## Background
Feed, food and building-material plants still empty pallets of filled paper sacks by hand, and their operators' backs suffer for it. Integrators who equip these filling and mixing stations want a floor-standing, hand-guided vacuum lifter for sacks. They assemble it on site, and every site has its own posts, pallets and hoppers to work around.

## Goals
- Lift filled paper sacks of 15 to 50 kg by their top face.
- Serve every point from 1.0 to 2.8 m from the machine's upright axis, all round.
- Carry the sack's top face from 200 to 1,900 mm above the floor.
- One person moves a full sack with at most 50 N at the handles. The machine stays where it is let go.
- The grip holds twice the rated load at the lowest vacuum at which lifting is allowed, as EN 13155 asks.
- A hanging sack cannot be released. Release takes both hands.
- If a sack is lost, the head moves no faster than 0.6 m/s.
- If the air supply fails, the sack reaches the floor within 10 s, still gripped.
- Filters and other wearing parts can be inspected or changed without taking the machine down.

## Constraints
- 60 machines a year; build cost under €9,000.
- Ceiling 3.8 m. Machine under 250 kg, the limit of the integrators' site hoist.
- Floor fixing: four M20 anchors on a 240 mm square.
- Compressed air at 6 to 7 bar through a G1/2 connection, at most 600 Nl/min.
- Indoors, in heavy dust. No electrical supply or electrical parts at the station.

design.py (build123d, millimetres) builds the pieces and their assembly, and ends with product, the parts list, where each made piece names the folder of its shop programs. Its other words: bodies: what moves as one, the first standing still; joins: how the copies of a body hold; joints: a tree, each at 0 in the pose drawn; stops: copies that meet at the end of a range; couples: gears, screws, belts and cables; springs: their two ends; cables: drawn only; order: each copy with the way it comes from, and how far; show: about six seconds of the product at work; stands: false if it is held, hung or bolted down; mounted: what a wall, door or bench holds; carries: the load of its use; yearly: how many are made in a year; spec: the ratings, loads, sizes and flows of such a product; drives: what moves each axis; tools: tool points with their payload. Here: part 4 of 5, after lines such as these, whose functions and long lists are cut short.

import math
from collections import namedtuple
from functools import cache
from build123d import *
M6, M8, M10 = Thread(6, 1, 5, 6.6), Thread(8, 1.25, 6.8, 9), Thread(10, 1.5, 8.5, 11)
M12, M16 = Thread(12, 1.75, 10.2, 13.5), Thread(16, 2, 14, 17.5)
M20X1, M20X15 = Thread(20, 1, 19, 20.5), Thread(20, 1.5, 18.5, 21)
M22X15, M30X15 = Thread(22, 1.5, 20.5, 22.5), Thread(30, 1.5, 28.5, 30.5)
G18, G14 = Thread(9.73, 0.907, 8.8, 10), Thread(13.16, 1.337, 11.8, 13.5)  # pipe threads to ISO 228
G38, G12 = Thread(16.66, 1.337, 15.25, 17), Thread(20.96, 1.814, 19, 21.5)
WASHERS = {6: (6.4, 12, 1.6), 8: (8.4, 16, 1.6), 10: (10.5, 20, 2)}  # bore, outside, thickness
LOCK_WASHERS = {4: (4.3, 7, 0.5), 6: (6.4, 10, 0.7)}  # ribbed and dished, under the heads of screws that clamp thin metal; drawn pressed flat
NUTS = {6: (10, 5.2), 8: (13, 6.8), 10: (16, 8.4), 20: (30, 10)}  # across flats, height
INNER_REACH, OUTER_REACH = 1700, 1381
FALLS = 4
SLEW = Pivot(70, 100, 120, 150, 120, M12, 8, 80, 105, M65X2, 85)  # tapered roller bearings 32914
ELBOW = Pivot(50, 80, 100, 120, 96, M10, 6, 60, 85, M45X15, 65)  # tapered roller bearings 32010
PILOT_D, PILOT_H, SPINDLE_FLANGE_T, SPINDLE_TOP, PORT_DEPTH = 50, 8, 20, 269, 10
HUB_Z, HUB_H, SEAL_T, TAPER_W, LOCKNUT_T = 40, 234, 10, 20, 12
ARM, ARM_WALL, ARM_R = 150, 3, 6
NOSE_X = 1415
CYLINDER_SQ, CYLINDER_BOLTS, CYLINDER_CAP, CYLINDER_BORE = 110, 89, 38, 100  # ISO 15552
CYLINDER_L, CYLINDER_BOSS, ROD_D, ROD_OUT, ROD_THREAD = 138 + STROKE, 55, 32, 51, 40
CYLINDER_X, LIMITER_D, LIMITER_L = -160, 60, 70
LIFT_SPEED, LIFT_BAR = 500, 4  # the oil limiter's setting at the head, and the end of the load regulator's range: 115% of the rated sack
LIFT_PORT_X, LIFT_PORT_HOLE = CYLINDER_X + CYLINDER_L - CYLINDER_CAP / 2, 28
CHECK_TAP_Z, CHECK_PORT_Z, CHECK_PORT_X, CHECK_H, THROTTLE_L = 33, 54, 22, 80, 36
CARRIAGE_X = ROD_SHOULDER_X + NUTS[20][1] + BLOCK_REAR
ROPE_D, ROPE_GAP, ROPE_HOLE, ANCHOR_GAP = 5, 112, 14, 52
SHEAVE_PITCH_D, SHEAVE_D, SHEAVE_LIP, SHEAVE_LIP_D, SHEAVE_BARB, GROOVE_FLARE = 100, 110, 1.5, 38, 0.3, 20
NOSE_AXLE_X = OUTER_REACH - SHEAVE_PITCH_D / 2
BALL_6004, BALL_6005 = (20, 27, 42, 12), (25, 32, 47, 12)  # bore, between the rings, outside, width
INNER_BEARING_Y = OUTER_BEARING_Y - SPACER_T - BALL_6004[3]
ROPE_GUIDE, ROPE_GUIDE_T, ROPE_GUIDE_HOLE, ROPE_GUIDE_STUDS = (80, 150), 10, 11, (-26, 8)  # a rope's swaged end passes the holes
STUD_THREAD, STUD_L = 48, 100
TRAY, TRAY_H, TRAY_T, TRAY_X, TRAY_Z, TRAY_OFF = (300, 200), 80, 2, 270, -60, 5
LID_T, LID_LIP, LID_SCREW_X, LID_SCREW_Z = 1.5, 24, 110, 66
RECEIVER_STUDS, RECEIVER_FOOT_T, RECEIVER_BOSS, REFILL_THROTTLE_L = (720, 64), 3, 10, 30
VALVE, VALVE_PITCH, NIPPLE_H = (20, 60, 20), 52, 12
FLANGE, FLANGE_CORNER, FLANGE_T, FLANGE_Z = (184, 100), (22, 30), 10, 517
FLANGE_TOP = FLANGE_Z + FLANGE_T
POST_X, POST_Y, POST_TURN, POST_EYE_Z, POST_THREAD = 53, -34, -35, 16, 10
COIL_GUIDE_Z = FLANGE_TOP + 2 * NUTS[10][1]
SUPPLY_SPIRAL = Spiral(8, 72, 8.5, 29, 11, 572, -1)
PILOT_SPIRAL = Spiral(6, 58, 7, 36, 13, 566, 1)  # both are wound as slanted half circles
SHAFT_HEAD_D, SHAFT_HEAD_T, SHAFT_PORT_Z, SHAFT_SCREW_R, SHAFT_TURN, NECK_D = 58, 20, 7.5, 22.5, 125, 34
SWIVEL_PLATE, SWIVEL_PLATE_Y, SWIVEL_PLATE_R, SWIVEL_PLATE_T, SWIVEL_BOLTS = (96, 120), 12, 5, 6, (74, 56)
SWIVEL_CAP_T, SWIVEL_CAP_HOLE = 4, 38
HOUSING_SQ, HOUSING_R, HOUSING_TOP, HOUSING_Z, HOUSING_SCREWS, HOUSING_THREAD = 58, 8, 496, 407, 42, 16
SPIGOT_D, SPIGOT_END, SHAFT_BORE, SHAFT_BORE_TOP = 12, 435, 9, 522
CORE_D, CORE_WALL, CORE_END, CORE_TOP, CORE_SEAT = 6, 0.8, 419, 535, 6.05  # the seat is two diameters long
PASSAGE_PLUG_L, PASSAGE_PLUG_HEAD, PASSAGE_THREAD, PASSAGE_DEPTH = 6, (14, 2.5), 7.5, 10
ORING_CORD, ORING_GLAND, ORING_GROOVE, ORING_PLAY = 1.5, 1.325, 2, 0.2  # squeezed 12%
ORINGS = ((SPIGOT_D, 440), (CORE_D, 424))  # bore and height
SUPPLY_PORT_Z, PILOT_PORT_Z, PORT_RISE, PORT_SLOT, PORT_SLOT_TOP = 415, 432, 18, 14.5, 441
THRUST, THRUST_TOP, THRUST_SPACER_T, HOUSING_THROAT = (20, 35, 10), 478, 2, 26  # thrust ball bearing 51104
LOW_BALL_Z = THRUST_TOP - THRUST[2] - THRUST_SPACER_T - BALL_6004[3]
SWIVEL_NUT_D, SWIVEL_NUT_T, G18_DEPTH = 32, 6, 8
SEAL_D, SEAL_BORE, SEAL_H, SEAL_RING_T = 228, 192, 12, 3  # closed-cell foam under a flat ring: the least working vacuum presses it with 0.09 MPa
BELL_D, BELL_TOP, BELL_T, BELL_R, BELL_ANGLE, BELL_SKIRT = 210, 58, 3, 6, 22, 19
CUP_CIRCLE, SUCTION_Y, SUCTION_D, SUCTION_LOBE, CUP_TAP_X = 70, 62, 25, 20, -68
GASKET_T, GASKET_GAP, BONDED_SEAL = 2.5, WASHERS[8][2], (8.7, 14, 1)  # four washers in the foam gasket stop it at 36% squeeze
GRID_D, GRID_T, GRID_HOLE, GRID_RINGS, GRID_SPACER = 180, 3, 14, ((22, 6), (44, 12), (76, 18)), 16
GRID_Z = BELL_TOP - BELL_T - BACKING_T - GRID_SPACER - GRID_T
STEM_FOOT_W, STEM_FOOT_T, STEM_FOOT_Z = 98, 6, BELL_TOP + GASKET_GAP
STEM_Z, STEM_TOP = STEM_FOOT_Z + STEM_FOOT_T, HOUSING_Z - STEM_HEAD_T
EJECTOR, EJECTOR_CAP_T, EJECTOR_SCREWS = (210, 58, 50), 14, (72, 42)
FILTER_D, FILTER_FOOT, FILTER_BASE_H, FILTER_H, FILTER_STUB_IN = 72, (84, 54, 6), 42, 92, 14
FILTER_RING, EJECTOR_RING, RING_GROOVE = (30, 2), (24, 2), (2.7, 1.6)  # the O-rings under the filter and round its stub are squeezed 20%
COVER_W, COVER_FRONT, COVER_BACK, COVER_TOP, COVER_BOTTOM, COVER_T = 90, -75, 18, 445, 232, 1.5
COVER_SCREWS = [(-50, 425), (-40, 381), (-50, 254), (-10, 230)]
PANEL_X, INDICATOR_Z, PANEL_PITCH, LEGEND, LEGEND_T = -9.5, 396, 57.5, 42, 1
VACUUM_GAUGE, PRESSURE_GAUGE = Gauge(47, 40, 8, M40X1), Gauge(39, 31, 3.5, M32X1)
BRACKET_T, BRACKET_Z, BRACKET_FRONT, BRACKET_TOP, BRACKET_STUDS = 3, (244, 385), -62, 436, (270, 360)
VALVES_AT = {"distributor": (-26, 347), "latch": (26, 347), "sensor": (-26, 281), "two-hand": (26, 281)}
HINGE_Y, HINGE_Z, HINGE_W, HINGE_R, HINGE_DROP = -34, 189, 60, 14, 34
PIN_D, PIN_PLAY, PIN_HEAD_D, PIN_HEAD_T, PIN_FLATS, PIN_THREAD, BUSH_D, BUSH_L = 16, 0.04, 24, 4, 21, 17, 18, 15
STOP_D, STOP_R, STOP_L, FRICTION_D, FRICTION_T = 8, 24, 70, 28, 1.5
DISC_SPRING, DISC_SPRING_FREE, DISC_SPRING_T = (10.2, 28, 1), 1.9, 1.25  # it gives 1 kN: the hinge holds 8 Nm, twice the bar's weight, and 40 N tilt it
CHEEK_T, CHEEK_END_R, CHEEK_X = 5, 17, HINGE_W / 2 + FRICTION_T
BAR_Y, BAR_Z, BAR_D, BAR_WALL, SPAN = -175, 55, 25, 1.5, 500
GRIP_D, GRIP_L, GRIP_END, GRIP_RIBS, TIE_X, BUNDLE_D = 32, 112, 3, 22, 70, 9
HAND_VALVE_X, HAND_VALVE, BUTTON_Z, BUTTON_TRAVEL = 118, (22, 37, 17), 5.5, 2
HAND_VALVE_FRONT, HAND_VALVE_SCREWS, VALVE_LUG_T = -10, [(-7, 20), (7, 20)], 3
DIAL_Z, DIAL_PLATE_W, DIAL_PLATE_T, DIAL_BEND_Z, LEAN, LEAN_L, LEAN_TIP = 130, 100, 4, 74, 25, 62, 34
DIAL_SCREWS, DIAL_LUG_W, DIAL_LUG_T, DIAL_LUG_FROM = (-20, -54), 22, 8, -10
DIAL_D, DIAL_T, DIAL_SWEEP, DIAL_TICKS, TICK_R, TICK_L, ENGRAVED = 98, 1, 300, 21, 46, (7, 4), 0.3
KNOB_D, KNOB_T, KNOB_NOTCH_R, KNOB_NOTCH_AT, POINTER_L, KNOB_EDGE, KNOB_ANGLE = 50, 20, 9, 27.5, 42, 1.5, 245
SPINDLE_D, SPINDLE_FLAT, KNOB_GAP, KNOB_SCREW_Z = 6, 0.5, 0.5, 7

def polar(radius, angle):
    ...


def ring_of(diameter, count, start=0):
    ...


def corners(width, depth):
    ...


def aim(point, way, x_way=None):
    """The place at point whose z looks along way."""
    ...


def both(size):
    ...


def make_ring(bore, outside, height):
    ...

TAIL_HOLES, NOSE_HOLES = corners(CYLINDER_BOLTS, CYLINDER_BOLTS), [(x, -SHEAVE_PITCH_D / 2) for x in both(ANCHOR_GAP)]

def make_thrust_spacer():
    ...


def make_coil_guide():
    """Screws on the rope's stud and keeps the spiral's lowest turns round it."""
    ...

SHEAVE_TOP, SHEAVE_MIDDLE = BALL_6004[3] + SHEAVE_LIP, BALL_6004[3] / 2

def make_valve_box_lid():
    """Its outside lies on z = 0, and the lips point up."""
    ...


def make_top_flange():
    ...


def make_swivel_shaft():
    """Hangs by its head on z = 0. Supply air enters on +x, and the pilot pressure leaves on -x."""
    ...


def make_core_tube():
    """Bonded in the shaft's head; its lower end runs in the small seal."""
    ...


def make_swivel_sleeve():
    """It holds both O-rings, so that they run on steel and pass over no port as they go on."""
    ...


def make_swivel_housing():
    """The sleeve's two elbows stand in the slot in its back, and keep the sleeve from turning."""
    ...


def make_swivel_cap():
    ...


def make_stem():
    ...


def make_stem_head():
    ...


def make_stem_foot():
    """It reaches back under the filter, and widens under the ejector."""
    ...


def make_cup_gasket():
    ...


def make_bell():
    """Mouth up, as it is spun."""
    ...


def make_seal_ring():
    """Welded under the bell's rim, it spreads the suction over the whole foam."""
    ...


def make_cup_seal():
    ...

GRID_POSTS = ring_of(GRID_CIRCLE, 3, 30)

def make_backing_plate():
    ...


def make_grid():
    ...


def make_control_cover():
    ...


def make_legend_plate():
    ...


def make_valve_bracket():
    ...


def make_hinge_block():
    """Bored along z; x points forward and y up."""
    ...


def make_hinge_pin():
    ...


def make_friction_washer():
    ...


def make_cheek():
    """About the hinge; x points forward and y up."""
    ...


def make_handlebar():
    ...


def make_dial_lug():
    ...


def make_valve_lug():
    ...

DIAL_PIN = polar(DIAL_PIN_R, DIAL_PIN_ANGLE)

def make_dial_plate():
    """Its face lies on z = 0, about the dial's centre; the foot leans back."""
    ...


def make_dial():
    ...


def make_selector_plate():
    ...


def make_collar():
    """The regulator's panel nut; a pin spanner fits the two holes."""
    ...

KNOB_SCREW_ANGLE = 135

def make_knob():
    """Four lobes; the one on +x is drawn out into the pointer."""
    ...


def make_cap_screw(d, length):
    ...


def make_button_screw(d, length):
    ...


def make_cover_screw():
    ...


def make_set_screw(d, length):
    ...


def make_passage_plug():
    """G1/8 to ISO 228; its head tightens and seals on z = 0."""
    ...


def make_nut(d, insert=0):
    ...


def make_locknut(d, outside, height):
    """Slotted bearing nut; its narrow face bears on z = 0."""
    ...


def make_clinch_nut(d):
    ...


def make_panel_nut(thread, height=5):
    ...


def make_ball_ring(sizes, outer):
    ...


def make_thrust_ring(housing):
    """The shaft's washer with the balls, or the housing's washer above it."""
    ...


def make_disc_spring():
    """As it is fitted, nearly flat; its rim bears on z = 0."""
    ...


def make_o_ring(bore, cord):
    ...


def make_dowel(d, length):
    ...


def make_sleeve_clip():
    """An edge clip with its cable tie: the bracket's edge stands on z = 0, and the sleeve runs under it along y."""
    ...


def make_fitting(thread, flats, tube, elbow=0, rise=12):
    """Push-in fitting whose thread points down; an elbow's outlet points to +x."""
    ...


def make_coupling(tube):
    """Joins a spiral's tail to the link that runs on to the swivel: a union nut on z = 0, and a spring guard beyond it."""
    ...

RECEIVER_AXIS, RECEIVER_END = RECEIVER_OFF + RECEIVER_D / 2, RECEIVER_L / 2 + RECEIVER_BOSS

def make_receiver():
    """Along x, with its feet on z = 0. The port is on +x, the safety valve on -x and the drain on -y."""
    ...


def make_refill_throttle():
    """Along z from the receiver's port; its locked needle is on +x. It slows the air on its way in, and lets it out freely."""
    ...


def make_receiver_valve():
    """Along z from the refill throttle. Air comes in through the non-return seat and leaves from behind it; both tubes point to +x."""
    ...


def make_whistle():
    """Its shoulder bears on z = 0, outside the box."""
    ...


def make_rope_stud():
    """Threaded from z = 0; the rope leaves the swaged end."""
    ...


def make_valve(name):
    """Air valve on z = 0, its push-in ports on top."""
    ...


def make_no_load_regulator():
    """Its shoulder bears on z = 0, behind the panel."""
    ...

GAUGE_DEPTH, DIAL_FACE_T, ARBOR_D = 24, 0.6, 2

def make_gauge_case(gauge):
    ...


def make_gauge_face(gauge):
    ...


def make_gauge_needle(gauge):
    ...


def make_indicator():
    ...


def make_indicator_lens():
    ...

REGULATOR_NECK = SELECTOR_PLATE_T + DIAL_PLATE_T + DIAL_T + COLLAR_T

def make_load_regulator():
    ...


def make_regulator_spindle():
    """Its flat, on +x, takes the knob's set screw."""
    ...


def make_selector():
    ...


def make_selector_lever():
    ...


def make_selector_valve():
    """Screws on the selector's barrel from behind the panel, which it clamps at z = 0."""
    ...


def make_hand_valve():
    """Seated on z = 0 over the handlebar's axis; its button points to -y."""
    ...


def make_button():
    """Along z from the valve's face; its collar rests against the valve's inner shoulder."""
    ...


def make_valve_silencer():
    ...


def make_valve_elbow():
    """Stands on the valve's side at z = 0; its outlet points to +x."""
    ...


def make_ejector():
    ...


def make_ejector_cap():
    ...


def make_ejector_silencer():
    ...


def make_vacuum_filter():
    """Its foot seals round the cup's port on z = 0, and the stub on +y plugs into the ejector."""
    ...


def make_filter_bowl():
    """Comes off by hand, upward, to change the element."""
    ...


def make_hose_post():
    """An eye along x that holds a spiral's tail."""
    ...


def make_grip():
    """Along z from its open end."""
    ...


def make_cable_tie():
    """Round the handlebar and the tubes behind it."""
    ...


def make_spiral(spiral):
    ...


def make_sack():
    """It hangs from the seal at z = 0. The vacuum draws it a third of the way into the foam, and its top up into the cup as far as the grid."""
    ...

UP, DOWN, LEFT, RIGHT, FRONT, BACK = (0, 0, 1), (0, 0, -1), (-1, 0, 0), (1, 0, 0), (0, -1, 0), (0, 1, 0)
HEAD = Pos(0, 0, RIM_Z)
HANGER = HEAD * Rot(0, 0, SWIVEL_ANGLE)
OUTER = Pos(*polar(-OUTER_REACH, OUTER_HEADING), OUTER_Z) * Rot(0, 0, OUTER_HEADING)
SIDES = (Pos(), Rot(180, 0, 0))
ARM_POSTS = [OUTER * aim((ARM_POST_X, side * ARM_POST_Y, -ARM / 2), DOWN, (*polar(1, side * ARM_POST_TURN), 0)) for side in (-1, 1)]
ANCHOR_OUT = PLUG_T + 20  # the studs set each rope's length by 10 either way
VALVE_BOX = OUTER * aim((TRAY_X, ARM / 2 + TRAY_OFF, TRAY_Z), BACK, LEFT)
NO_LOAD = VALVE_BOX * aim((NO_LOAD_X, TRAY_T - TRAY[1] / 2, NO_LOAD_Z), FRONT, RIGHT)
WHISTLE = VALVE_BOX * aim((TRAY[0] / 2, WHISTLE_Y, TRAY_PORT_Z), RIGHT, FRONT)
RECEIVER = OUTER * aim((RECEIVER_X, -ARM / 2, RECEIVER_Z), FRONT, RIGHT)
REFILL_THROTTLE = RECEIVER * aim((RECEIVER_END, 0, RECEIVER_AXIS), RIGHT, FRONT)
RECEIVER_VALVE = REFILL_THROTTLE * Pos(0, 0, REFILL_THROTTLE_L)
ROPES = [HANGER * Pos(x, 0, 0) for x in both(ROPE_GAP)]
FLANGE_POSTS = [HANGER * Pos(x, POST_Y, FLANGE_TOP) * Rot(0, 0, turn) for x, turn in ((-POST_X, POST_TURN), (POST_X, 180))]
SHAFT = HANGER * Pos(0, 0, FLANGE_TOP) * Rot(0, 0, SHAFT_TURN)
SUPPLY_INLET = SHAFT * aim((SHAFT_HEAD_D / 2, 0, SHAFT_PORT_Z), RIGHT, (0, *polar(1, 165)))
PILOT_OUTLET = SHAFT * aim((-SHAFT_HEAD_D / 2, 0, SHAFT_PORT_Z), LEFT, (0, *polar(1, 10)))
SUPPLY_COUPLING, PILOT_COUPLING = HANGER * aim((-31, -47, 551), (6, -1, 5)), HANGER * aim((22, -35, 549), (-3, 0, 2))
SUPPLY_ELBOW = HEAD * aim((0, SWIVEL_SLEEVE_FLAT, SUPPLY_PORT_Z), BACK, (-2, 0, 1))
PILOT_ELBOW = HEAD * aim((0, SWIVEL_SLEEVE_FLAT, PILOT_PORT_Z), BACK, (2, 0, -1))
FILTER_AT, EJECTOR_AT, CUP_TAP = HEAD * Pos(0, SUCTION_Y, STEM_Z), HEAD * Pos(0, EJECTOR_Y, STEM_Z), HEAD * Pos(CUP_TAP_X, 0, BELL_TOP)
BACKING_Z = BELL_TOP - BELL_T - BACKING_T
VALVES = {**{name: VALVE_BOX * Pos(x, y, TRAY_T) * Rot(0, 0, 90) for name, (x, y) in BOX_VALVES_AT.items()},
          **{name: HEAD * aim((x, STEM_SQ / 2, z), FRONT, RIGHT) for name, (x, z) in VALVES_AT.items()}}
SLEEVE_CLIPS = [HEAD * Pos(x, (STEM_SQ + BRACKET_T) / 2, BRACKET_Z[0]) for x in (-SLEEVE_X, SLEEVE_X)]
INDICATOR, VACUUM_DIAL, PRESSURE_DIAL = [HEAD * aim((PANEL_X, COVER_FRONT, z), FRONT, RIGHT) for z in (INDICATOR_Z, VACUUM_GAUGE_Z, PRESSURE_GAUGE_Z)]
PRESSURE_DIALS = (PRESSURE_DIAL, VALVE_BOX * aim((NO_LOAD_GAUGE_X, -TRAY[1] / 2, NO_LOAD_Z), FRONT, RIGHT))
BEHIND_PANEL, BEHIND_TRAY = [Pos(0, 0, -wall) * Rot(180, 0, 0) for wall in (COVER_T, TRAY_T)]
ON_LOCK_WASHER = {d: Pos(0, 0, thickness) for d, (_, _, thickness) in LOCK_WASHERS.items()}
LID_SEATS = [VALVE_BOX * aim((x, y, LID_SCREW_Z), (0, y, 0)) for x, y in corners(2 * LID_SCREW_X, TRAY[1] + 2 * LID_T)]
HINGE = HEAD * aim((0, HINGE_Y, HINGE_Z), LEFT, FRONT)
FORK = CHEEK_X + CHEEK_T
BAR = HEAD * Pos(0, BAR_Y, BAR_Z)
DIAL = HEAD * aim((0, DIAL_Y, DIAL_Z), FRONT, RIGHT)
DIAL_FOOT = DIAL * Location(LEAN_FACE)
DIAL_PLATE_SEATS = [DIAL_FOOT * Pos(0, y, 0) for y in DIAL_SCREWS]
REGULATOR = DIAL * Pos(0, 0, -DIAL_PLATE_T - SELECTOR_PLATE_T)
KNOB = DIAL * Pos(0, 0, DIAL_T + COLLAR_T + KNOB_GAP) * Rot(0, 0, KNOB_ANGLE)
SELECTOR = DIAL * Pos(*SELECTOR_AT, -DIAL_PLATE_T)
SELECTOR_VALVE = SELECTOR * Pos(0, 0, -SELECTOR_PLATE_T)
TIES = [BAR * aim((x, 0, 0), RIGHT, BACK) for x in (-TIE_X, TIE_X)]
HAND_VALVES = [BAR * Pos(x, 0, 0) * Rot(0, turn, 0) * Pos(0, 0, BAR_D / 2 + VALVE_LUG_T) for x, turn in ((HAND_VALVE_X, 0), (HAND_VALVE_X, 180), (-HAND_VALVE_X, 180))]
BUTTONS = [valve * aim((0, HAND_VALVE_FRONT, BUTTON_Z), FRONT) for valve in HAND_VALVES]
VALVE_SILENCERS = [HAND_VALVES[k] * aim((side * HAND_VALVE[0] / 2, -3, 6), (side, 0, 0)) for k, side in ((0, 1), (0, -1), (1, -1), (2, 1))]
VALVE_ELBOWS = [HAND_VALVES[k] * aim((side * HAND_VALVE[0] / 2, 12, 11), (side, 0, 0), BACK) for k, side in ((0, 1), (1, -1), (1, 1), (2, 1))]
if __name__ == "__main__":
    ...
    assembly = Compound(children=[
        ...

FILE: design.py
        VALVES["guard"] * make_valve("guard"),  # Load guard-1
        VALVES["monitor"] * make_valve("monitor"),  # Supply monitor-1
        WHISTLE * make_whistle(),  # Whistle-1
        WHISTLE * BEHIND_TRAY * make_panel_nut(M12),  # Whistle nut-1
        VALVE_BOX * Pos(0, 0, TRAY_H + LID_T) * Rot(180, 0, 0) * make_valve_box_lid(),  # Valve box lid-1
        *[place * make_ring(*LOCK_WASHERS[4]) for place in LID_SEATS],  # Lid lock washer
        *[place * ON_LOCK_WASHER[4] * make_button_screw(4, 6) for place in LID_SEATS],  # Lid screw
        NO_LOAD * make_no_load_regulator(),  # No-load regulator-1
        NO_LOAD * Pos(0, 0, TRAY_T) * make_panel_nut(M30X15),  # Regulator nut-1
        RECEIVER * make_receiver(),  # Air receiver-1
        REFILL_THROTTLE * make_refill_throttle(),  # Refill throttle-1
        RECEIVER_VALVE * make_receiver_valve(),  # Receiver valve-1

        ROPES[0] * Pos(0, 0, SUPPLY_SPIRAL.bottom) * Rot(0, 0, 150) * make_spiral(SUPPLY_SPIRAL),  # Supply spiral-1
        ROPES[1] * Pos(0, 0, PILOT_SPIRAL.bottom) * Rot(0, 0, 30) * make_spiral(PILOT_SPIRAL),  # Pilot spiral-1
        HANGER * Pos(0, 0, FLANGE_Z) * make_top_flange(),  # Top flange-1
        *[rope * Pos(0, 0, FLANGE_Z) * make_rope_stud() for rope in ROPES],  # Rope stud
        *[rope * Pos(0, 0, z) * make_nut(10) for z in (FLANGE_TOP, FLANGE_TOP + NUTS[10][1]) for rope in ROPES],  # Rope nut
        *[rope * Pos(0, 0, COIL_GUIDE_Z) * make_coil_guide() for rope in ROPES],  # Coil guide
        *[place * make_hose_post() for place in FLANGE_POSTS + ARM_POSTS],  # Hose post
        *[place * aim((0, 0, -ARM_WALL), DOWN) * make_nut(6, 1.8) for place in ARM_POSTS],  # Post nut
        SHAFT * make_swivel_shaft(),  # Swivel shaft-1
        *[SHAFT * Pos(0, y, SHAFT_HEAD_T) * make_cap_screw(5, 30) for y in (-SHAFT_SCREW_R, SHAFT_SCREW_R)],  # Shaft screw
        SHAFT * Pos(0, 0, SHAFT_HEAD_T) * make_passage_plug(),  # Passage plug-1
        HANGER * Pos(0, 0, CORE_END) * make_core_tube(),  # Core tube-1
        SUPPLY_INLET * make_fitting(G18, 12, 8, 18),  # Supply inlet-1
        PILOT_OUTLET * make_fitting(G18, 12, 6, 18),  # Pilot outlet-1
        SUPPLY_COUPLING * make_coupling(SUPPLY_SPIRAL.tube),  # Supply coupling-1
        PILOT_COUPLING * make_coupling(PILOT_SPIRAL.tube),  # Pilot coupling-1
        HEAD * Pos(0, 0, HOUSING_Z) * make_swivel_sleeve(),  # Swivel sleeve-1
        HEAD * Pos(0, 0, ORINGS[0][1]) * make_o_ring(SPIGOT_D, ORING_CORD),  # Swivel O-ring-1
        HEAD * Pos(0, 0, ORINGS[1][1]) * make_o_ring(CORE_D, ORING_CORD),  # Core O-ring-1
        HEAD * Pos(0, 0, HOUSING_TOP - BALL_6005[3]) * make_ball_ring(BALL_6005, False),  # Top bearing inner-1
        HEAD * Pos(0, 0, HOUSING_TOP - BALL_6005[3]) * make_ball_ring(BALL_6005, True),  # Top bearing outer-1
        HEAD * Pos(0, 0, THRUST_TOP - THRUST[2]) * make_thrust_ring(False),  # Thrust bearing lower-1
        HEAD * Pos(0, 0, THRUST_TOP - THRUST[2]) * make_thrust_ring(True),  # Thrust bearing upper-1
        HEAD * Pos(0, 0, LOW_BALL_Z + BALL_6004[3]) * make_thrust_spacer(),  # Thrust spacer-1
        HEAD * Pos(0, 0, LOW_BALL_Z) * make_ball_ring(BALL_6004, False),  # Low bearing inner-1
        HEAD * Pos(0, 0, LOW_BALL_Z) * make_ball_ring(BALL_6004, True),  # Low bearing outer-1
        HEAD * aim((0, 0, LOW_BALL_Z), DOWN) * make_locknut(M20X1.d, SWIVEL_NUT_D, SWIVEL_NUT_T),  # Swivel locknut-1
        HEAD * Pos(0, 0, HOUSING_Z) * make_swivel_housing(),  # Swivel housing-1
        HEAD * Pos(0, 0, HOUSING_TOP) * make_swivel_cap(),  # Swivel cap-1
        *[HEAD * aim((x, y, HOUSING_TOP - SWIVEL_PLATE_T), DOWN) * make_button_screw(6, 20) for x, y in corners(*SWIVEL_BOLTS)],  # Swivel bolt
        *[HEAD * Pos(x, y, HOUSING_TOP + SWIVEL_CAP_T) * make_nut(6, 1.8) for x, y in corners(*SWIVEL_BOLTS)],  # Swivel nut
        SUPPLY_ELBOW * make_fitting(G18, 12, 8, 18, PORT_RISE),  # Supply elbow-1
        PILOT_ELBOW * make_fitting(G18, 12, 6, 18, PORT_RISE),  # Pilot elbow-1

        HEAD * Pos(0, 0, STEM_Z) * make_stem(),  # Stem-1
        HEAD * Pos(0, 0, STEM_TOP) * make_stem_head(),  # Stem head-1
        HEAD * Pos(0, 0, STEM_FOOT_Z) * make_stem_foot(),  # Stem foot-1
        *[HEAD * aim((x, y, STEM_TOP), DOWN) * make_cap_screw(8, 20) for x, y in corners(HOUSING_SCREWS, HOUSING_SCREWS)],  # Stem screw
        HEAD * Pos(0, 0, (BELL_TOP + STEM_FOOT_Z - GASKET_T) / 2) * make_cup_gasket(),  # Cup gasket-1
        *[HEAD * Pos(x, y, BELL_TOP) * make_ring(*WASHERS[8]) for x, y in ring_of(CUP_CIRCLE, 4, 45)],  # Gasket stop
        HEAD * Pos(0, 0, BELL_TOP) * Rot(0, 180, 0) * make_bell(),  # Bell-1
        HEAD * Pos(0, 0, SEAL_H) * make_seal_ring(),  # Seal ring-1
        HEAD * make_cup_seal(),  # Cup seal-1
        HEAD * Pos(0, 0, BACKING_Z) * make_backing_plate(),  # Backing plate-1
        *[HEAD * Pos(x, y, STEM_Z) * make_ring(*BONDED_SEAL) for x, y in ring_of(CUP_CIRCLE, 4, 45)],  # Bonded seal
        *[HEAD * Pos(x, y, STEM_Z + BONDED_SEAL[2]) * make_cap_screw(8, 20) for x, y in ring_of(CUP_CIRCLE, 4, 45)],  # Cup screw
        CUP_TAP * make_fitting(G18, 12, 6),  # Cup tap-1
        CUP_TAP * aim((0, 0, -BELL_T), DOWN) * make_panel_nut(G18, 4),  # Cup tap nut-1
        *[HEAD * Pos(x, y, GRID_Z + GRID_T) * make_ring(5.3, 10, GRID_SPACER) for x, y in GRID_POSTS],  # Grid spacer
        HEAD * Pos(0, 0, GRID_Z) * make_grid(),  # Grid-1
        *[HEAD * aim((x, y, GRID_Z), DOWN) * make_button_screw(5, 25) for x, y in GRID_POSTS],  # Grid screw
        FILTER_AT * Pos(0, 0, RING_GROOVE[1] / 2) * make_o_ring(*FILTER_RING),  # Filter O-ring-1
        FILTER_AT * make_vacuum_filter(),  # Vacuum filter-1
        FILTER_AT * make_filter_bowl(),  # Filter bowl-1
        *[FILTER_AT * Pos(x, y, FILTER_FOOT[2]) * make_cap_screw(5, 12) for x, y in corners(*EJECTOR_SCREWS)],  # Filter screw
        EJECTOR_AT * aim((0, (FILTER_STUB_IN - EJECTOR[1]) / 2, EJECTOR[2] / 2), FRONT) * make_o_ring(*EJECTOR_RING),  # Ejector O-ring-1
        EJECTOR_AT * make_ejector(),  # Ejector-1
        *[EJECTOR_AT * aim((x, 0, EJECTOR[2] / 2), (x, 0, 0), BACK) * make_ejector_cap() for x in both(EJECTOR[0])],  # Ejector cap

        EJECTOR_AT * Pos(0, 0, EJECTOR[2]) * make_ejector_silencer(),  # Ejector silencer-1
        *[EJECTOR_AT * Pos(x, y, EJECTOR[2]) * make_cap_screw(5, 55) for x, y in corners(*EJECTOR_SCREWS)],  # Ejector screw

        HEAD * make_valve_bracket(),  # Valve bracket-1
        *[VALVES[name] * aim((0, y, -BRACKET_T), DOWN) * make_clinch_nut(4) for name in VALVES_AT for y in both(VALVE_PITCH)],  # Clinch nut
        *[HEAD * aim((COVER_T + BRACKET_T - COVER_W / 2, y, z), RIGHT) * make_clinch_nut(6) for y, z in COVER_SCREWS],  # Cover nut
        VALVES["distributor"] * make_valve("distributor"),  # Distributor-1
        VALVES["latch"] * make_valve("latch"),  # Latching valve-1
        VALVES["sensor"] * make_valve("sensor"),  # Sensing valve-1
        VALVES["two-hand"] * make_valve("two-hand"),  # Two-hand valve-1
        *[place * Pos(0, y, VALVE[2]) * make_cap_screw(4, 25) for place in VALVES.values() for y in both(VALVE_PITCH)],  # Valve screw
        *[place * make_sleeve_clip() for place in SLEEVE_CLIPS],  # Sleeve clip
        HEAD * make_control_cover(),  # Control cover-1
        *[HEAD * aim((-COVER_W / 2, y, z), LEFT) * make_cover_screw() for y, z in COVER_SCREWS],  # Cover screw
        INDICATOR * make_legend_plate(),  # Legend plate-1
        INDICATOR * Pos(0, 0, LEGEND_T) * make_indicator(),  # Indicator-1
        INDICATOR * Pos(0, 0, LEGEND_T) * make_indicator_lens(),  # Indicator lens-1
        INDICATOR * BEHIND_PANEL * make_panel_nut(M22X15),  # Indicator nut-1
        VACUUM_DIAL * make_gauge_case(VACUUM_GAUGE),  # Vacuum gauge-1
        VACUUM_DIAL * make_gauge_face(VACUUM_GAUGE),  # Vacuum gauge face-1
        VACUUM_DIAL * Rot(0, 0, 165) * make_gauge_needle(VACUUM_GAUGE),  # Vacuum gauge needle-1
        VACUUM_DIAL * BEHIND_PANEL * make_panel_nut(VACUUM_GAUGE.thread),  # Vacuum gauge nut-1
        *[place * make_gauge_case(PRESSURE_GAUGE) for place in PRESSURE_DIALS],  # Pressure gauge
        *[place * make_gauge_face(PRESSURE_GAUGE) for place in PRESSURE_DIALS],  # Pressure gauge face
        *[place * Rot(0, 0, angle) * make_gauge_needle(PRESSURE_GAUGE) for place, angle in zip(PRESSURE_DIALS, (100, 190))],  # Pressure gauge needle
        *[place * behind * make_panel_nut(PRESSURE_GAUGE.thread) for place, behind in zip(PRESSURE_DIALS, (BEHIND_PANEL, BEHIND_TRAY))],  # Pressure gauge nut

        HINGE * make_hinge_block(),  # Hinge block-1
        *[HINGE * side * Pos(0, 0, HINGE_W / 2 - BUSH_L) * make_ring(PIN_D, BUSH_D, BUSH_L) for side in SIDES],  # Hinge bush
        HINGE * Pos(0, -STOP_R, -STOP_L / 2) * make_dowel(STOP_D, STOP_L),  # Stop pin-1
        *[HINGE * side * Pos(0, 0, HINGE_W / 2) * make_friction_washer() for side in SIDES],  # Friction washer
        *[HINGE * Pos(0, 0, z) * make_cheek() for z in (CHEEK_X, -FORK)],  # Cheek
        HINGE * Pos(0, 0, -FORK) * make_hinge_pin(),  # Hinge pin-1
        HINGE * Pos(0, 0, FORK) * make_disc_spring(),  # Disc spring-1
        HINGE * Pos(0, 0, FORK + DISC_SPRING_T) * make_ring(*WASHERS[10]),  # Hinge washer-1
        HINGE * Pos(0, 0, FORK + DISC_SPRING_T + 2) * make_nut(10, 3),  # Hinge nut-1
        BAR * make_handlebar(),  # Handlebar-1
        *[BAR * aim((x, 0, 0), (x, 0, 0)) * make_grip() for x in both(SPAN - 2 * GRIP_L)],  # Grip
        *[place * make_cable_tie() for place in TIES],  # Cable tie
        *[place * Pos(0, 0, -VALVE_LUG_T) * make_valve_lug() for place in HAND_VALVES],  # Valve lug
        *[place * make_hand_valve() for place in HAND_VALVES],  # Hand valve
        *[place * make_button() for place in BUTTONS],  # Button
        *[place * make_valve_silencer() for place in VALVE_SILENCERS],  # Valve silencer
        *[place * make_valve_elbow() for place in VALVE_ELBOWS],  # Valve elbow
        *[place * Pos(x, y, HAND_VALVE[2]) * make_cap_screw(3, 20) for place in HAND_VALVES for x, y in HAND_VALVE_SCREWS],  # Hand valve screw
        DIAL_FOOT * Pos(0, 0, -DIAL_PLATE_T - DIAL_LUG_T) * make_dial_lug(),  # Dial lug-1
        DIAL * make_dial_plate(),  # Dial plate-1
        *[place * make_ring(*LOCK_WASHERS[6]) for place in DIAL_PLATE_SEATS],  # Dial plate lock washer
        *[place * ON_LOCK_WASHER[6] * make_cap_screw(6, 12) for place in DIAL_PLATE_SEATS],  # Dial plate screw
        DIAL * make_dial(),  # Dial-1
        DIAL * Pos(*DIAL_PIN, DIAL_T) * make_cap_screw(3, 8),  # Dial screw-1
        REGULATOR * make_selector_plate(),  # Selector plate-1
        REGULATOR * make_load_regulator(),  # Load regulator-1
        REGULATOR * Rot(0, 0, KNOB_ANGLE + KNOB_SCREW_ANGLE) * make_regulator_spindle(),  # Regulator spindle-1
        DIAL * Pos(0, 0, DIAL_T) * Rot(0, 0, KNOB_ANGLE) * make_collar(),  # Collar-1
        KNOB * make_knob(),  # Knob-1
        KNOB * Rot(0, 0, KNOB_SCREW_ANGLE) * aim((SPINDLE_D / 2 - SPINDLE_FLAT + 12, 0, KNOB_SCREW_Z), RIGHT) * make_set_screw(4, 12),  # Knob screw-1
        SELECTOR * make_selector(),  # Selector-1
        SELECTOR * Rot(0, 0, -45) * make_selector_lever(),  # Selector lever-1
        SELECTOR_VALVE * make_selector_valve(),  # Selector valve-1
        HEAD * make_sack(),  # Sack-1
    ])


# ================================================================ the product
def at(frame, *point):
    return list((frame * Pos(*point)).position)


def way(frame, vector):
    return list((Vector(at(frame, *vector)) - frame.position).normalized())


def one(*names):
    return [f"{name}-1" for name in names]


def span(name, first, last):
    return [f"{name}-{k}" for k in range(first, last + 1)]


def made(folder, material, finish, **more):
    return {"folder": folder, "material": material, "finish": finish, **more}


def standard(name, finish="zinc steel"):
    return {"bought": name, "finish": finish}


def unit(name, material, finish, grams, *threads, **more):
    return {"bought": name, "material": material, "finish": finish, "grams": grams, "threads": list(threads), **more}


def thread_on(male, thread, start, end):
    start, end = [p if isinstance(p, tuple) else (0, 0, p) for p in (start, end)]
    return {"male": male, "d": thread.d, "pitch": thread.pitch, "from": start, "to": end}


def male(*where):
    return thread_on(True, *where)


def female(*where):
    return thread_on(False, *where)


def hinge(name, on, moves, frame, axis=UP, **more):
    return {"name": name, "type": "hinge", "on": on, "moves": moves, "at": at(frame, 0, 0, 0), "axis": way(frame, axis), **more}


def put(copies, direction=UP, travel=60, frame=Pos()):
    return {"put": [copies] if isinstance(copies, str) else copies, "from": way(frame, direction), "travel": travel}


def group(name, first, *steps):
    return {"group": name, "steps": [{"put": [first] if isinstance(first, str) else first}, *steps]}


def line(d, finish, *legs):
    """A rope or hose. Each leg is a body, a frame and points in it; three more numbers give the way it runs there."""
    spots = [(body, frame, point) for body, frame, *points in legs for point in points]
    places = [Vector(at(frame, *point[:3])) for _, frame, point in spots]
    chords = [(b - a).normalized() for a, b in zip(places, places[1:])]
    ways = [way(frame, point[3:]) if len(point) > 3 else list((a + b).normalized())
            for (_, frame, point), a, b in zip(spots, [chords[0], *chords], [*chords, chords[-1]])]
    return {"d": d, "finish": finish, "through": [[body, list(place), direction] for (body, _, _), place, direction in zip(spots, places, ways)]}


def rope(side):
    """From its stud in the nose, round the inner and then the outer sheaves, and down to the flange."""
    r, outer = SHEAVE_PITCH_D / 2, side * ROPE_GAP / 2
    inner = side * (INNER_BEARING_Y + SHEAVE_MIDDLE)

    def wrap(x, y, start, end):
        return [(x + polar(r, a)[0], y, polar(r, a)[1], polar(1, a - 90)[0], 0, polar(1, a - 90)[1]) for a in range(start, end - 1, -45)]

    return line(ROPE_D, "steel",
                ("outer arm", OUTER, (NOSE_X + ANCHOR_OUT - STUD_L, side * ANCHOR_GAP / 2, -r, *LEFT)),
                ("carriage", OUTER, *wrap(CARRIAGE_X, inner, 270, 90)),
                ("outer arm", OUTER, *wrap(NOSE_AXLE_X, inner, 90, -90)),
                ("carriage", OUTER, *wrap(CARRIAGE_X, outer, 270, 90)),
                ("outer arm", OUTER, *wrap(NOSE_AXLE_X, outer, 90, 0), (OUTER_REACH, outer, -ARM / 2 - ROPE_GUIDE_T, *DOWN)),
                ("hanger", ROPES[side > 0], (0, 0, FLANGE_Z + STUD_L, *DOWN)))


BLUE, PALE, BLACK, RED, NICKEL = "#12429c paint", "#c6c9cf paint", "black plastic", "#cf2a1b plastic", "chrome"
STEEL, STRONG_STEEL, SHAFT_STEEL = "mild steel S235", "structural steel S355", "alloy steel 42CrMo4"
ALUMINIUM, ALUMINIUM_SHEET, ACETAL, STAINLESS = "aluminium 6061-T6", "aluminium 5052-H32", "acetal (POM)", "stainless steel 304"
CYLINDER_NAME = f"low-friction air cylinder ISO 15552, bore 100, stroke 500, cushioned, with built-in oil speed limiter, {LIFT_SPEED // FALLS} mm/s both ways"
EJECTOR_NAME = "multi-stage vacuum ejector 60 m3/h, 260 Nl/min, with check valve, blow-off and silencer"
FILTER_NAME = "vacuum filter 90 m3/h, flange mount, with a pleated element under a bayonet bowl"
HAND_VALVE_NAME = "3/2 push-button air valve M5 with its fittings"
UNION_NAME, REGULATOR_NAME = "rotary air union G3/8 with two outlets", f"precision pressure regulator 0 to {LIFT_BAR} bar in 300 degrees, panel mount"
INDICATOR_NAME, SELECTOR_NAME = "pneumatic indicator 22 mm, green", "rotary selector 22 mm, two detents"
VACUUM_GAUGE_NAME, PRESSURE_GAUGE_NAME = "panel vacuum gauge 0 to -1 bar, push-in port", "panel pressure gauge 0 to 10 bar, push-in port"
SLEW_BEARING, ELBOW_BEARING = "tapered roller bearing 32914, 70x100x20", "tapered roller bearing 32010, 50x80x20"
THRUST_BEARING = "thrust ball bearing 51104, 20x35x10"

PIECES = {
    "Foot": made("foot", STEEL, BLUE),
    "Column": made("column", STEEL, BLUE),
    "Gusset": made("gusset", STEEL, BLUE),
    "Column cap": made("column_cap", STRONG_STEEL, BLUE),
    "Service bracket": made("service_bracket", STEEL, BLUE),
    "Slew spindle": made("slew_spindle", SHAFT_STEEL, "blackened steel"),
    "Elbow spindle": made("elbow_spindle", SHAFT_STEEL, "blackened steel"),
    "Slew disc": made("slew_disc", STRONG_STEEL, "zinc steel"),
    "Elbow disc": made("elbow_disc", STRONG_STEEL, "zinc steel"),
    "Slew hub": made("slew_hub", STRONG_STEEL, BLUE),
    "Elbow hub": made("elbow_hub", STRONG_STEEL, BLUE),
    "Slew cap": made("slew_cap", ALUMINIUM, "aluminium"),
    "Elbow cap": made("elbow_cap", ALUMINIUM, "aluminium"),
    "Union gasket": made("union_gasket", "foam", "black rubber"),
    "Drag lug": made("drag_lug", STEEL, BLUE),
    "Drag pad": made("drag_pad", "phenolic laminate", "brown plastic"),
    "Drag spring": made("drag_spring", "spring steel", "blackened steel"),
    "Inner arm": made("inner_arm", STRONG_STEEL, BLUE),
    "Arm cap": made("arm_cap", STEEL, BLUE),
    "Caliper pad": made("caliper_pad", STEEL, BLUE),
    "Outer arm": made("outer_arm", STRONG_STEEL, BLUE),
    "Elbow pad": made("elbow_pad", STEEL, BLUE),
    "Stop post": made("stop_post", STRONG_STEEL, BLUE),
    "Hatch cover": made("hatch_cover", ALUMINIUM_SHEET, BLUE),
    "Tail plate": made("tail_plate", ALUMINIUM, "aluminium"),
    "Nose plate": made("nose_plate", ALUMINIUM, "aluminium"),
    "Cylinder steady": made("cylinder_steady", ACETAL, "white plastic"),
    "Carriage shoe": made("carriage_shoe", ACETAL, "white plastic"),
    "Carriage block": made("carriage_block", ALUMINIUM, "aluminium"),
    "Rope keeper": made("rope_keeper", STEEL, "zinc steel"),
    "Carriage axle": made("carriage_axle", "steel C45", "blackened steel"),
    "Nose axle": made("nose_axle", "steel C45", "blackened steel"),
    "Axle washer": made("axle_washer", "free-cutting steel 11SMnPb30", "zinc steel"),
    "Short spacer": made("short_spacer", "free-cutting steel 11SMnPb30", "blackened steel"),
    "End spacer": made("end_spacer", "free-cutting steel 11SMnPb30", "blackened steel"),
    "Wall sleeve": made("wall_sleeve", "free-cutting steel 11SMnPb30", "blackened steel"),
    "Middle spacer": made("middle_spacer", "free-cutting steel 11SMnPb30", "blackened steel"),
    "Sheave": made("sheave", ACETAL, BLACK),
    "Rope guide": made("rope_guide", ACETAL, BLACK),
    "Valve box": made("valve_box", ALUMINIUM_SHEET, PALE),
    "Valve box lid": made("valve_box_lid", ALUMINIUM_SHEET, PALE),
    "Top flange": made("top_flange", STEEL, "zinc steel"),
    "Coil guide": made("coil_guide", ACETAL, "#b01c14 plastic"),
    "Swivel shaft": made("swivel_shaft", SHAFT_STEEL, "blackened steel"),
    "Core tube": made("core_tube", STAINLESS, "stainless steel"),
    "Swivel sleeve": made("swivel_sleeve", ALUMINIUM, "aluminium"),
    "Thrust spacer": made("thrust_spacer", "free-cutting steel 11SMnPb30", "blackened steel"),
    "Swivel housing": made("swivel_housing", ALUMINIUM, BLUE),
    "Swivel cap": made("swivel_cap", STEEL, BLUE),
    "Stem": made("stem", STEEL, BLUE),
    "Stem head": made("stem_head", STEEL, BLUE),
    "Stem foot": made("stem_foot", STEEL, BLUE),
    "Cup gasket": made("cup_gasket", "foam", "black rubber"),
    "Bell": made("bell", ALUMINIUM_SHEET, "#1d1e22 paint"),
    "Seal ring": made("seal_ring", ALUMINIUM_SHEET, "#1d1e22 paint"),
    "Cup seal": made("cup_seal", "foam", "black rubber"),
    "Backing plate": made("backing_plate", STEEL, "zinc steel"),
    "Grid": made("grid", STAINLESS, "stainless steel"),
    "Valve bracket": made("valve_bracket", STEEL, PALE),
    "Control cover": made("control_cover", ALUMINIUM_SHEET, PALE),
    "Legend plate": made("legend_plate", ALUMINIUM_SHEET, PALE),
    "Hinge block": made("hinge_block", STEEL, BLUE),
    "Hinge pin": made("hinge_pin", "steel C45", "zinc steel"),
    "Friction washer": made("friction_washer", "phenolic laminate", "brown plastic"),
    "Cheek": made("cheek", STRONG_STEEL, BLUE),
    "Handlebar": made("handlebar", STRONG_STEEL, BLUE),
    "Valve lug": made("valve_lug", STRONG_STEEL, BLUE),
    "Dial lug": made("dial_lug", STRONG_STEEL, BLUE),
    "Dial plate": made("dial_plate", STAINLESS, "#8c8378 stainless steel"),
    "Dial": made("dial", STAINLESS, "#9c9082 stainless steel"),
    "Selector plate": made("selector_plate", ALUMINIUM_SHEET, PALE),
    "Collar": made("collar", ALUMINIUM, "aluminium"),
    "Knob": made("knob", ACETAL, BLACK),

    # Screws that have no locking nut or washer are set with threadlocker, and pipe threads with sealant.
    "Service screw": standard("ISO4762 M6x16"),
    "Service nut": standard("ISO7040 M6"),
    "Slew screw": standard("ISO4017 M12x40"),
    "Elbow screw": standard("ISO4017 M10x35"),
    "Caliper screw": standard("ISO4762 M8x20"),
    "Hub cap screw": standard("ISO4762 M5x16"),
    "Union screw": standard("ISO4762 M5x10"),
    "Drag screw": standard("ISO4026 M16x30"),
    "Hatch screw": standard("ISO7380 M4x6"),
    "Keeper screw": standard("ISO4762 M6x12"),
    "Keeper bolt": standard("ISO4762 M8x170"),
    "Keeper nut": standard("ISO7040 M8"),
    "Stud washer": standard("ISO7089 M6"),
    "Stud nut": standard("ISO7040 M6"),
    "Post nut": standard("ISO7040 M6"),
    "End plate screw": standard("ISO7380 M6x16"),
    "Cylinder screw": standard("ISO4762 M10x40"),
    "Steady washer": standard("ISO7089 M10"),
    "Steady screw": standard("ISO4762 M10x30"),
    "Rod nut": standard("ISO4035 M20x1.5"),
    "Shoe washer": standard("ISO7089 M6"),
    "Shoe screw": standard("ISO4762 M6x25"),
    "Axle screw": standard("ISO10642 M6x16"),
    "Rope nut": standard("ISO4032 M10"),
    "Clinch nut": standard("CLINCH M4"),
    "Cover nut": standard("CLINCH M6"),
    "Manifold screw": standard("ISO4762 M4x40"),
    "Booster screw": standard("ISO4762 M4x8"),
    "Valve screw": standard("ISO4762 M4x25"),
    "Lid screw": standard("ISO7380 M4x6"),
    "Shaft screw": standard("ISO4762 M5x30"),
    "Swivel bolt": standard("ISO7380 M6x20"),
    "Swivel nut": standard("ISO7040 M6"),
    "Stem screw": standard("ISO4762 M8x20"),
    "Cup screw": standard("ISO4762 M8x20"),
    "Gasket stop": standard("ISO7089 M8"),
    "Grid screw": standard("ISO7380 M5x25", "stainless steel"),
    "Filter screw": standard("ISO4762 M5x12"),
    "Ejector screw": standard("ISO4762 M5x55"),
    "Stop pin": standard("ISO2338 8x70", "steel"),
    "Hinge washer": standard("ISO7089 M10"),
    "Hinge nut": standard("ISO7040 M10"),
    "Hand valve screw": standard("ISO4762 M3x20"),
    "Dial plate screw": standard("ISO4762 M6x12"),
    "Dial screw": standard("ISO4762 M3x8", "blackened steel"),
    "Knob screw": standard("ISO4026 M4x12", "blackened steel"),
    "Swivel O-ring": standard("ORING 12x1.5", "black rubber"),
    "Core O-ring": standard("ORING 6x1.5", "black rubber"),
    "Filter O-ring": standard("ORING 30x2", "black rubber"),
    "Ejector O-ring": standard("ORING 24x2", "black rubber"),
    "Sheave bearing outer": standard("BEARING 6004", "steel"),
    "Sheave bearing inner": standard("BEARING 6004", "steel"),
    "Top bearing outer": standard("BEARING 6005", "steel"),
    "Top bearing inner": standard("BEARING 6005", "steel"),
    "Low bearing outer": standard("BEARING 6004", "steel"),
    "Low bearing inner": standard("BEARING 6004", "steel"),
    "Slew cone": unit(SLEW_BEARING, "bearing steel", "steel", 330),
    "Slew cup": unit(SLEW_BEARING, "bearing steel", "steel", 160),
    "Elbow cone": unit(ELBOW_BEARING, "bearing steel", "steel", 245),
    "Elbow cup": unit(ELBOW_BEARING, "bearing steel", "steel", 125),
    "Thrust bearing lower": unit(THRUST_BEARING, "bearing steel", "steel", 24),
    "Thrust bearing upper": unit(THRUST_BEARING, "bearing steel", "steel", 14),
    "Slew seal": unit("radial shaft seal 80x105x10", "rubber NBR", "black rubber", 50),
    "Elbow seal": unit("radial shaft seal 60x85x10", "rubber NBR", "black rubber", 38),
    "Slew locknut": unit("self-locking bearing nut M65x2", "steel", "steel", 200, female(SLEW.nut, 0, LOCKNUT_T)),
    "Elbow locknut": unit("self-locking bearing nut M45x1.5", "steel", "steel", 130, female(ELBOW.nut, 0, LOCKNUT_T)),
    "Swivel locknut": unit("self-locking bearing nut M20x1", "steel", "steel", 19, female(M20X1, 0, SWIVEL_NUT_T)),
    "Hinge bush": unit("plain bearing bush 16x18x15", "bronze", "bronze", 7),
    "Disc spring": unit(f"disc spring DIN 2093 28x10.2x1, free height {DISC_SPRING_FREE}", "spring steel", "blackened steel", 4.2),
    **{f"{name} lock washer": unit("ribbed lock washer M4, 4.3x7x0.5", "spring steel", "zinc steel", 0.1) for name in ("Hatch", "Lid")},
    **{f"{name} lock washer": unit("ribbed lock washer M6, 6.4x10x0.7", "spring steel", "zinc steel", 0.25) for name in ("End plate", "Keeper", "Dial plate")},
    "Grid spacer": unit("spacer sleeve 10x5.3x16", "aluminium", "aluminium", 2.5),
    "Box spacer": unit("spacer sleeve 16x8.4x5", "aluminium", "aluminium", 2),
    "Cover screw": unit("high-head cover screw M6x10", "steel", "zinc steel", 10, male(M6, 0, -10)),
    "Weld stud": unit("weld stud ISO 13918 PT M6x12", STEEL, "steel", 2.7, male(M6, 1, 12)),
    "Long weld stud": unit("weld stud ISO 13918 PT M6x20", STEEL, "steel", 4.1, male(M6, 1, 20)),
    "Bonded seal": unit("bonded seal M8, 8.7x14x1, NBR lip", "steel", "zinc steel", 0.6),
    "Passage plug": unit("blanking plug G1/8 with a sealing ring under its head", "brass", NICKEL, 6, male(G18, 0, -PASSAGE_PLUG_L)),
    "Spindle plug": unit("sealing screw plug G3/8", "brass", NICKEL, 12, male(G38, 0, 1 - PORT_DEPTH)),
    "Rope stud": unit("swaged stud M10 for 5 mm wire rope", "steel", "zinc steel", 52, male(M10, 0, STUD_THREAD)),
    "Hose post": unit("hose eye M6", "steel", "zinc steel", 14, male(M6, 0, -POST_THREAD)),
    "Hose clip": unit("twin hose clip 10 and 6", "PA6", BLACK, 7),
    "Sleeve clip": unit("edge clip with cable tie, for 3 mm sheet", "PA6", BLACK, 1.5),
    "Hand hole plug": unit("blanking plug 70", "rubber", "black rubber", 45),
    "Column grommet": unit("grommet 20", "rubber", "black rubber", 3),
    "Box grommet": unit("grommet 16", "rubber", "black rubber", 1.5),
    "Elbow buffer": unit("rubber end cap for 30 mm tube, 40x45", "rubber", "black rubber", 34),
    "Grip": unit("rubber handlebar grip 25x112", "rubber", "#27282d rubber", 45),
    "Cable tie": unit("cable tie 4.5", "PA6", BLACK, 0.6),
    "Cup tap": unit("push-in fitting G1/8 with sealing ring, for 4 mm tube", "brass", NICKEL, 10, male(G18, 0, -7)),
    "Cup tap nut": unit("lock nut G1/8", "brass", NICKEL, 3, female(G18, 0, 4)),
    "Slew inlet": unit("push-in fitting G3/8 for 12 mm tube", "brass", NICKEL, 30, male(G38, 0, -7)),
    "Elbow outlet": unit("long push-in swivel elbow G1/4 for 10 mm tube", "brass", NICKEL, 38, male(G14, 0, -7)),
    "Supply inlet": unit("push-in swivel elbow G1/8 for 8 mm tube", "brass", NICKEL, 16, male(G18, 0, -7)),
    "Pilot outlet": unit("push-in swivel elbow G1/8 for 4 mm tube", "brass", NICKEL, 13, male(G18, 0, -7)),
    "Supply coupling": unit("hose coupling with spring guard, 8 mm", "brass", NICKEL, 12),
    "Pilot coupling": unit("hose coupling with spring guard, 6 to 4 mm", "brass", NICKEL, 9),
    "Supply elbow": unit("long push-in swivel elbow G1/8 for 8 mm tube", "brass", NICKEL, 20, male(G18, 0, -7)),
    "Pilot elbow": unit("long push-in swivel elbow G1/8 for 4 mm tube", "brass", NICKEL, 16, male(G18, 0, -7)),
    "Supply spiral": unit("polyurethane spiral air hose 8x5.5", "TPU", "#dc351c plastic", 190),
    "Pilot spiral": unit("polyurethane spiral air hose 6x4", "TPU", "#bf1d18 plastic", 110),
    "Service unit": unit("shut-off valve, 40 micron filter and regulator G1/2", "aluminium", "dark grey plastic", 900, female(G12, (36, -65, 0), (36, -50, 0))),
    "Union body": unit(UNION_NAME, "aluminium", "aluminium", 170),
    "Union rotor": unit(UNION_NAME, "steel", "steel", 70, male(G38, 0, 1 - PORT_DEPTH)),
    "Caliper": unit("floating parking brake caliper for a 5 mm disc, spring-applied, air-released", "aluminium", "dark grey paint", 900),
    "Lift cylinder": unit(CYLINDER_NAME, "aluminium", "aluminium", 5200,
                          *[female(M10, (x, y, z), (x, y, z + reach)) for x, y in TAIL_HOLES for z, reach in ((0, 20), (CYLINDER_L, -20))],
                          female(G12, (0, -CYLINDER_SQ / 2, LIFT_PORT_X - CYLINDER_X), (0, 16 - CYLINDER_SQ / 2, LIFT_PORT_X - CYLINDER_X))),
    "Piston rod": unit(CYLINDER_NAME, "steel", "chrome", 3000, male(M20X15, 0, ROD_THREAD)),
    "Speed limiter": unit(CYLINDER_NAME, "aluminium", "aluminium", 900),
    "Check valve": unit("pilot-operated check valve G1/2 with a 2 mm bleed and a gauge tap", "brass", NICKEL, 260, male(G12, 0, -13),
                        female(G38, (CHECK_PORT_X, 0, CHECK_PORT_Z), (CHECK_PORT_X - PORT_DEPTH, 0, CHECK_PORT_Z))),
    "Lowering throttle": unit("one-way flow control valve G3/8 for 10 mm tube, exhaust throttled, lockable", "brass", NICKEL, 85, male(G38, 0, 1 - PORT_DEPTH)),
    "Air receiver": unit("aluminium air receiver 20 l, 11 bar, with feet, safety valve and drain", "aluminium", "aluminium", 3300,
                         female(G38, (RECEIVER_END, 0, RECEIVER_AXIS), (RECEIVER_END - PORT_DEPTH, 0, RECEIVER_AXIS))),
    "Refill throttle": unit("one-way flow control valve G3/8, male to female, throttled toward its male end, lockable", "brass", NICKEL, 80,
                            male(G38, 0, 1 - PORT_DEPTH), female(G38, REFILL_THROTTLE_L, REFILL_THROTTLE_L - PORT_DEPTH)),
    "Receiver valve": unit("non-return valve G3/8 with an outlet behind its seat, for 8 mm tube", "brass", NICKEL, 90, male(G38, 0, 1 - PORT_DEPTH)),
    "Manifold": unit("air manifold for 10 mm tube, three side ports", "aluminium", "aluminium", 170),
    "Booster": unit("volume booster 1:1, relieving, 1500 Nl/min", "aluminium", "aluminium", 420),
    "Shuttle valve": unit("shuttle valve for 6 mm tube", "aluminium", "aluminium", 70),
    "Load guard": unit("1 bar non-return valve with a 2 mm orifice, in a block with push-in ports", "aluminium", "aluminium", 80),
    "Supply monitor": unit("5/2 pressure sensing valve, set to 4.5 bar", "aluminium", "aluminium", 90),
    "Whistle": unit("air whistle, panel mount M12", "aluminium", "aluminium", 20, male(M12, 0, -10)),
    "Whistle nut": unit("panel nut M12", "acetal", BLACK, 1, female(M12, 0, 5)),
    "Distributor": unit("air distributor block with push-in ports", "aluminium", "aluminium", 70),
    "Latching valve": unit("5/2 latching air valve, double pilot, 500 Nl/min", "aluminium", "aluminium", 95),
    "Sensing valve": unit("3/2 vacuum sensing valve with gauge ports, on at -48 kPa and off at -38, both within 3, its vent throttled to 1 mm", "aluminium", "aluminium", 90),
    "Two-hand valve": unit("two-hand air valve with a 3/2 stage throttled to 1 mm, and a release stage that opens while its own pilot port is under 0.2 bar", "aluminium", "aluminium", 90),
    "No-load regulator": unit("precision pressure regulator 0 to 2 bar, panel mount", "aluminium", BLACK, 220, male(M30X15, 0, 12)),
    "Regulator nut": unit("panel nut M30x1.5", "acetal", BLACK, 3, female(M30X15, 0, 5)),
    "Load regulator": unit(REGULATOR_NAME, "aluminium", "dark grey paint", 190, male(M20X1, 0, REGULATOR_NECK)),
    "Regulator spindle": unit(REGULATOR_NAME, "steel", "steel", 10),
    "Ejector": unit(EJECTOR_NAME, "aluminium", "#b4b6bb aluminium", 950),
    "Ejector cap": unit(EJECTOR_NAME, "aluminium", "#b5161a paint", 85),
    "Ejector silencer": unit(EJECTOR_NAME, "PA6", BLACK, 85),
    "Vacuum filter": unit(FILTER_NAME, "aluminium", "dark grey paint", 380),
    "Filter bowl": unit(FILTER_NAME, "PA6", BLACK, 60),
    "Indicator": unit(INDICATOR_NAME, "PA6", BLACK, 16, male(M22X15, 0, -26)),
    "Indicator lens": unit(INDICATOR_NAME, "PC", "#19c96f plastic", 2),
    "Indicator nut": unit("panel nut M22x1.5", "acetal", BLACK, 2, female(M22X15, 0, 5)),
    "Vacuum gauge": unit(VACUUM_GAUGE_NAME, "steel", "black paint", 70, male(VACUUM_GAUGE.thread, 0, -GAUGE_DEPTH)),
    "Vacuum gauge face": unit(VACUUM_GAUGE_NAME, "aluminium", "#d5d6dc paint", 2),
    "Vacuum gauge needle": unit(VACUUM_GAUGE_NAME, "aluminium", "black paint", 0.2),
    "Vacuum gauge nut": unit("panel nut M40x1", "acetal", BLACK, 4, female(VACUUM_GAUGE.thread, 0, 5)),
    "Pressure gauge": unit(PRESSURE_GAUGE_NAME, "brass", NICKEL, 55, male(PRESSURE_GAUGE.thread, 0, -GAUGE_DEPTH)),
    "Pressure gauge face": unit(PRESSURE_GAUGE_NAME, "aluminium", "black paint", 1),
    "Pressure gauge needle": unit(PRESSURE_GAUGE_NAME, "aluminium", "white paint", 0.2),
    "Pressure gauge nut": unit("panel nut M32x1", "acetal", BLACK, 3, female(PRESSURE_GAUGE.thread, 0, 5)),
    "Selector": unit(SELECTOR_NAME, "PA6", BLACK, 12, male(M22X15, 0, -16)),
    "Selector lever": unit(SELECTOR_NAME, "PA6", BLACK, 5),
    "Selector valve": unit("3/2 air valve for a 22 mm panel actuator", "PA6", "dark grey plastic", 45, female(M22X15, 0, -16)),
    "Hand valve": unit(HAND_VALVE_NAME, "aluminium", "aluminium", 38),
    "Button": unit(HAND_VALVE_NAME, "acetal", BLACK, 2),
    "Valve silencer": unit(HAND_VALVE_NAME, "brass", "brass", 2),
    "Valve elbow": unit(HAND_VALVE_NAME, "brass", NICKEL, 7),
    "Sack": unit("filled paper sack, 25 kg", "fabric", "#ecebee paint", 25000, prop=True),
}

SHEAVE_NAMES = [f"{side} {row} {axle} sheave" for axle in ("carriage", "nose") for row in ("inner", "outer") for side in ("left", "right")]
GAUGES = (("Vacuum gauge", 1), ("Pressure gauge", 1), ("Pressure gauge", 2))
BUTTON_NAMES = ("grip button", "right release button", "left release button")


def stud_nuts(first, last):
    return [*span("Stud washer", first, last), *span("Stud nut", first, last)]


BODIES = {
    "column": one("Foot"),
    "inner arm": [*one("Inner arm", "Slew hub", "Elbow hub", "Slew cap", "Elbow cap", "Slew seal", "Elbow seal"), *span("Arm cap", 1, 2),
                  *span("Caliper pad", 1, 2), *span("Caliper", 1, 2), *span("Caliper screw", 1, 4), *span("Slew cup", 1, 2), *span("Elbow cup", 1, 2),
                  *span("Drag lug", 1, 2), *span("Drag pad", 1, 2), *span("Drag spring", 1, 2), *span("Drag screw", 1, 2), *span("Union gasket", 1, 2),
                  *span("Hub cap screw", 1, 8), *span("Union body", 1, 2), *span("Union screw", 1, 4), *span("Hose clip", 1, 3), *span("Weld stud", 1, 3), *stud_nuts(1, 3)],
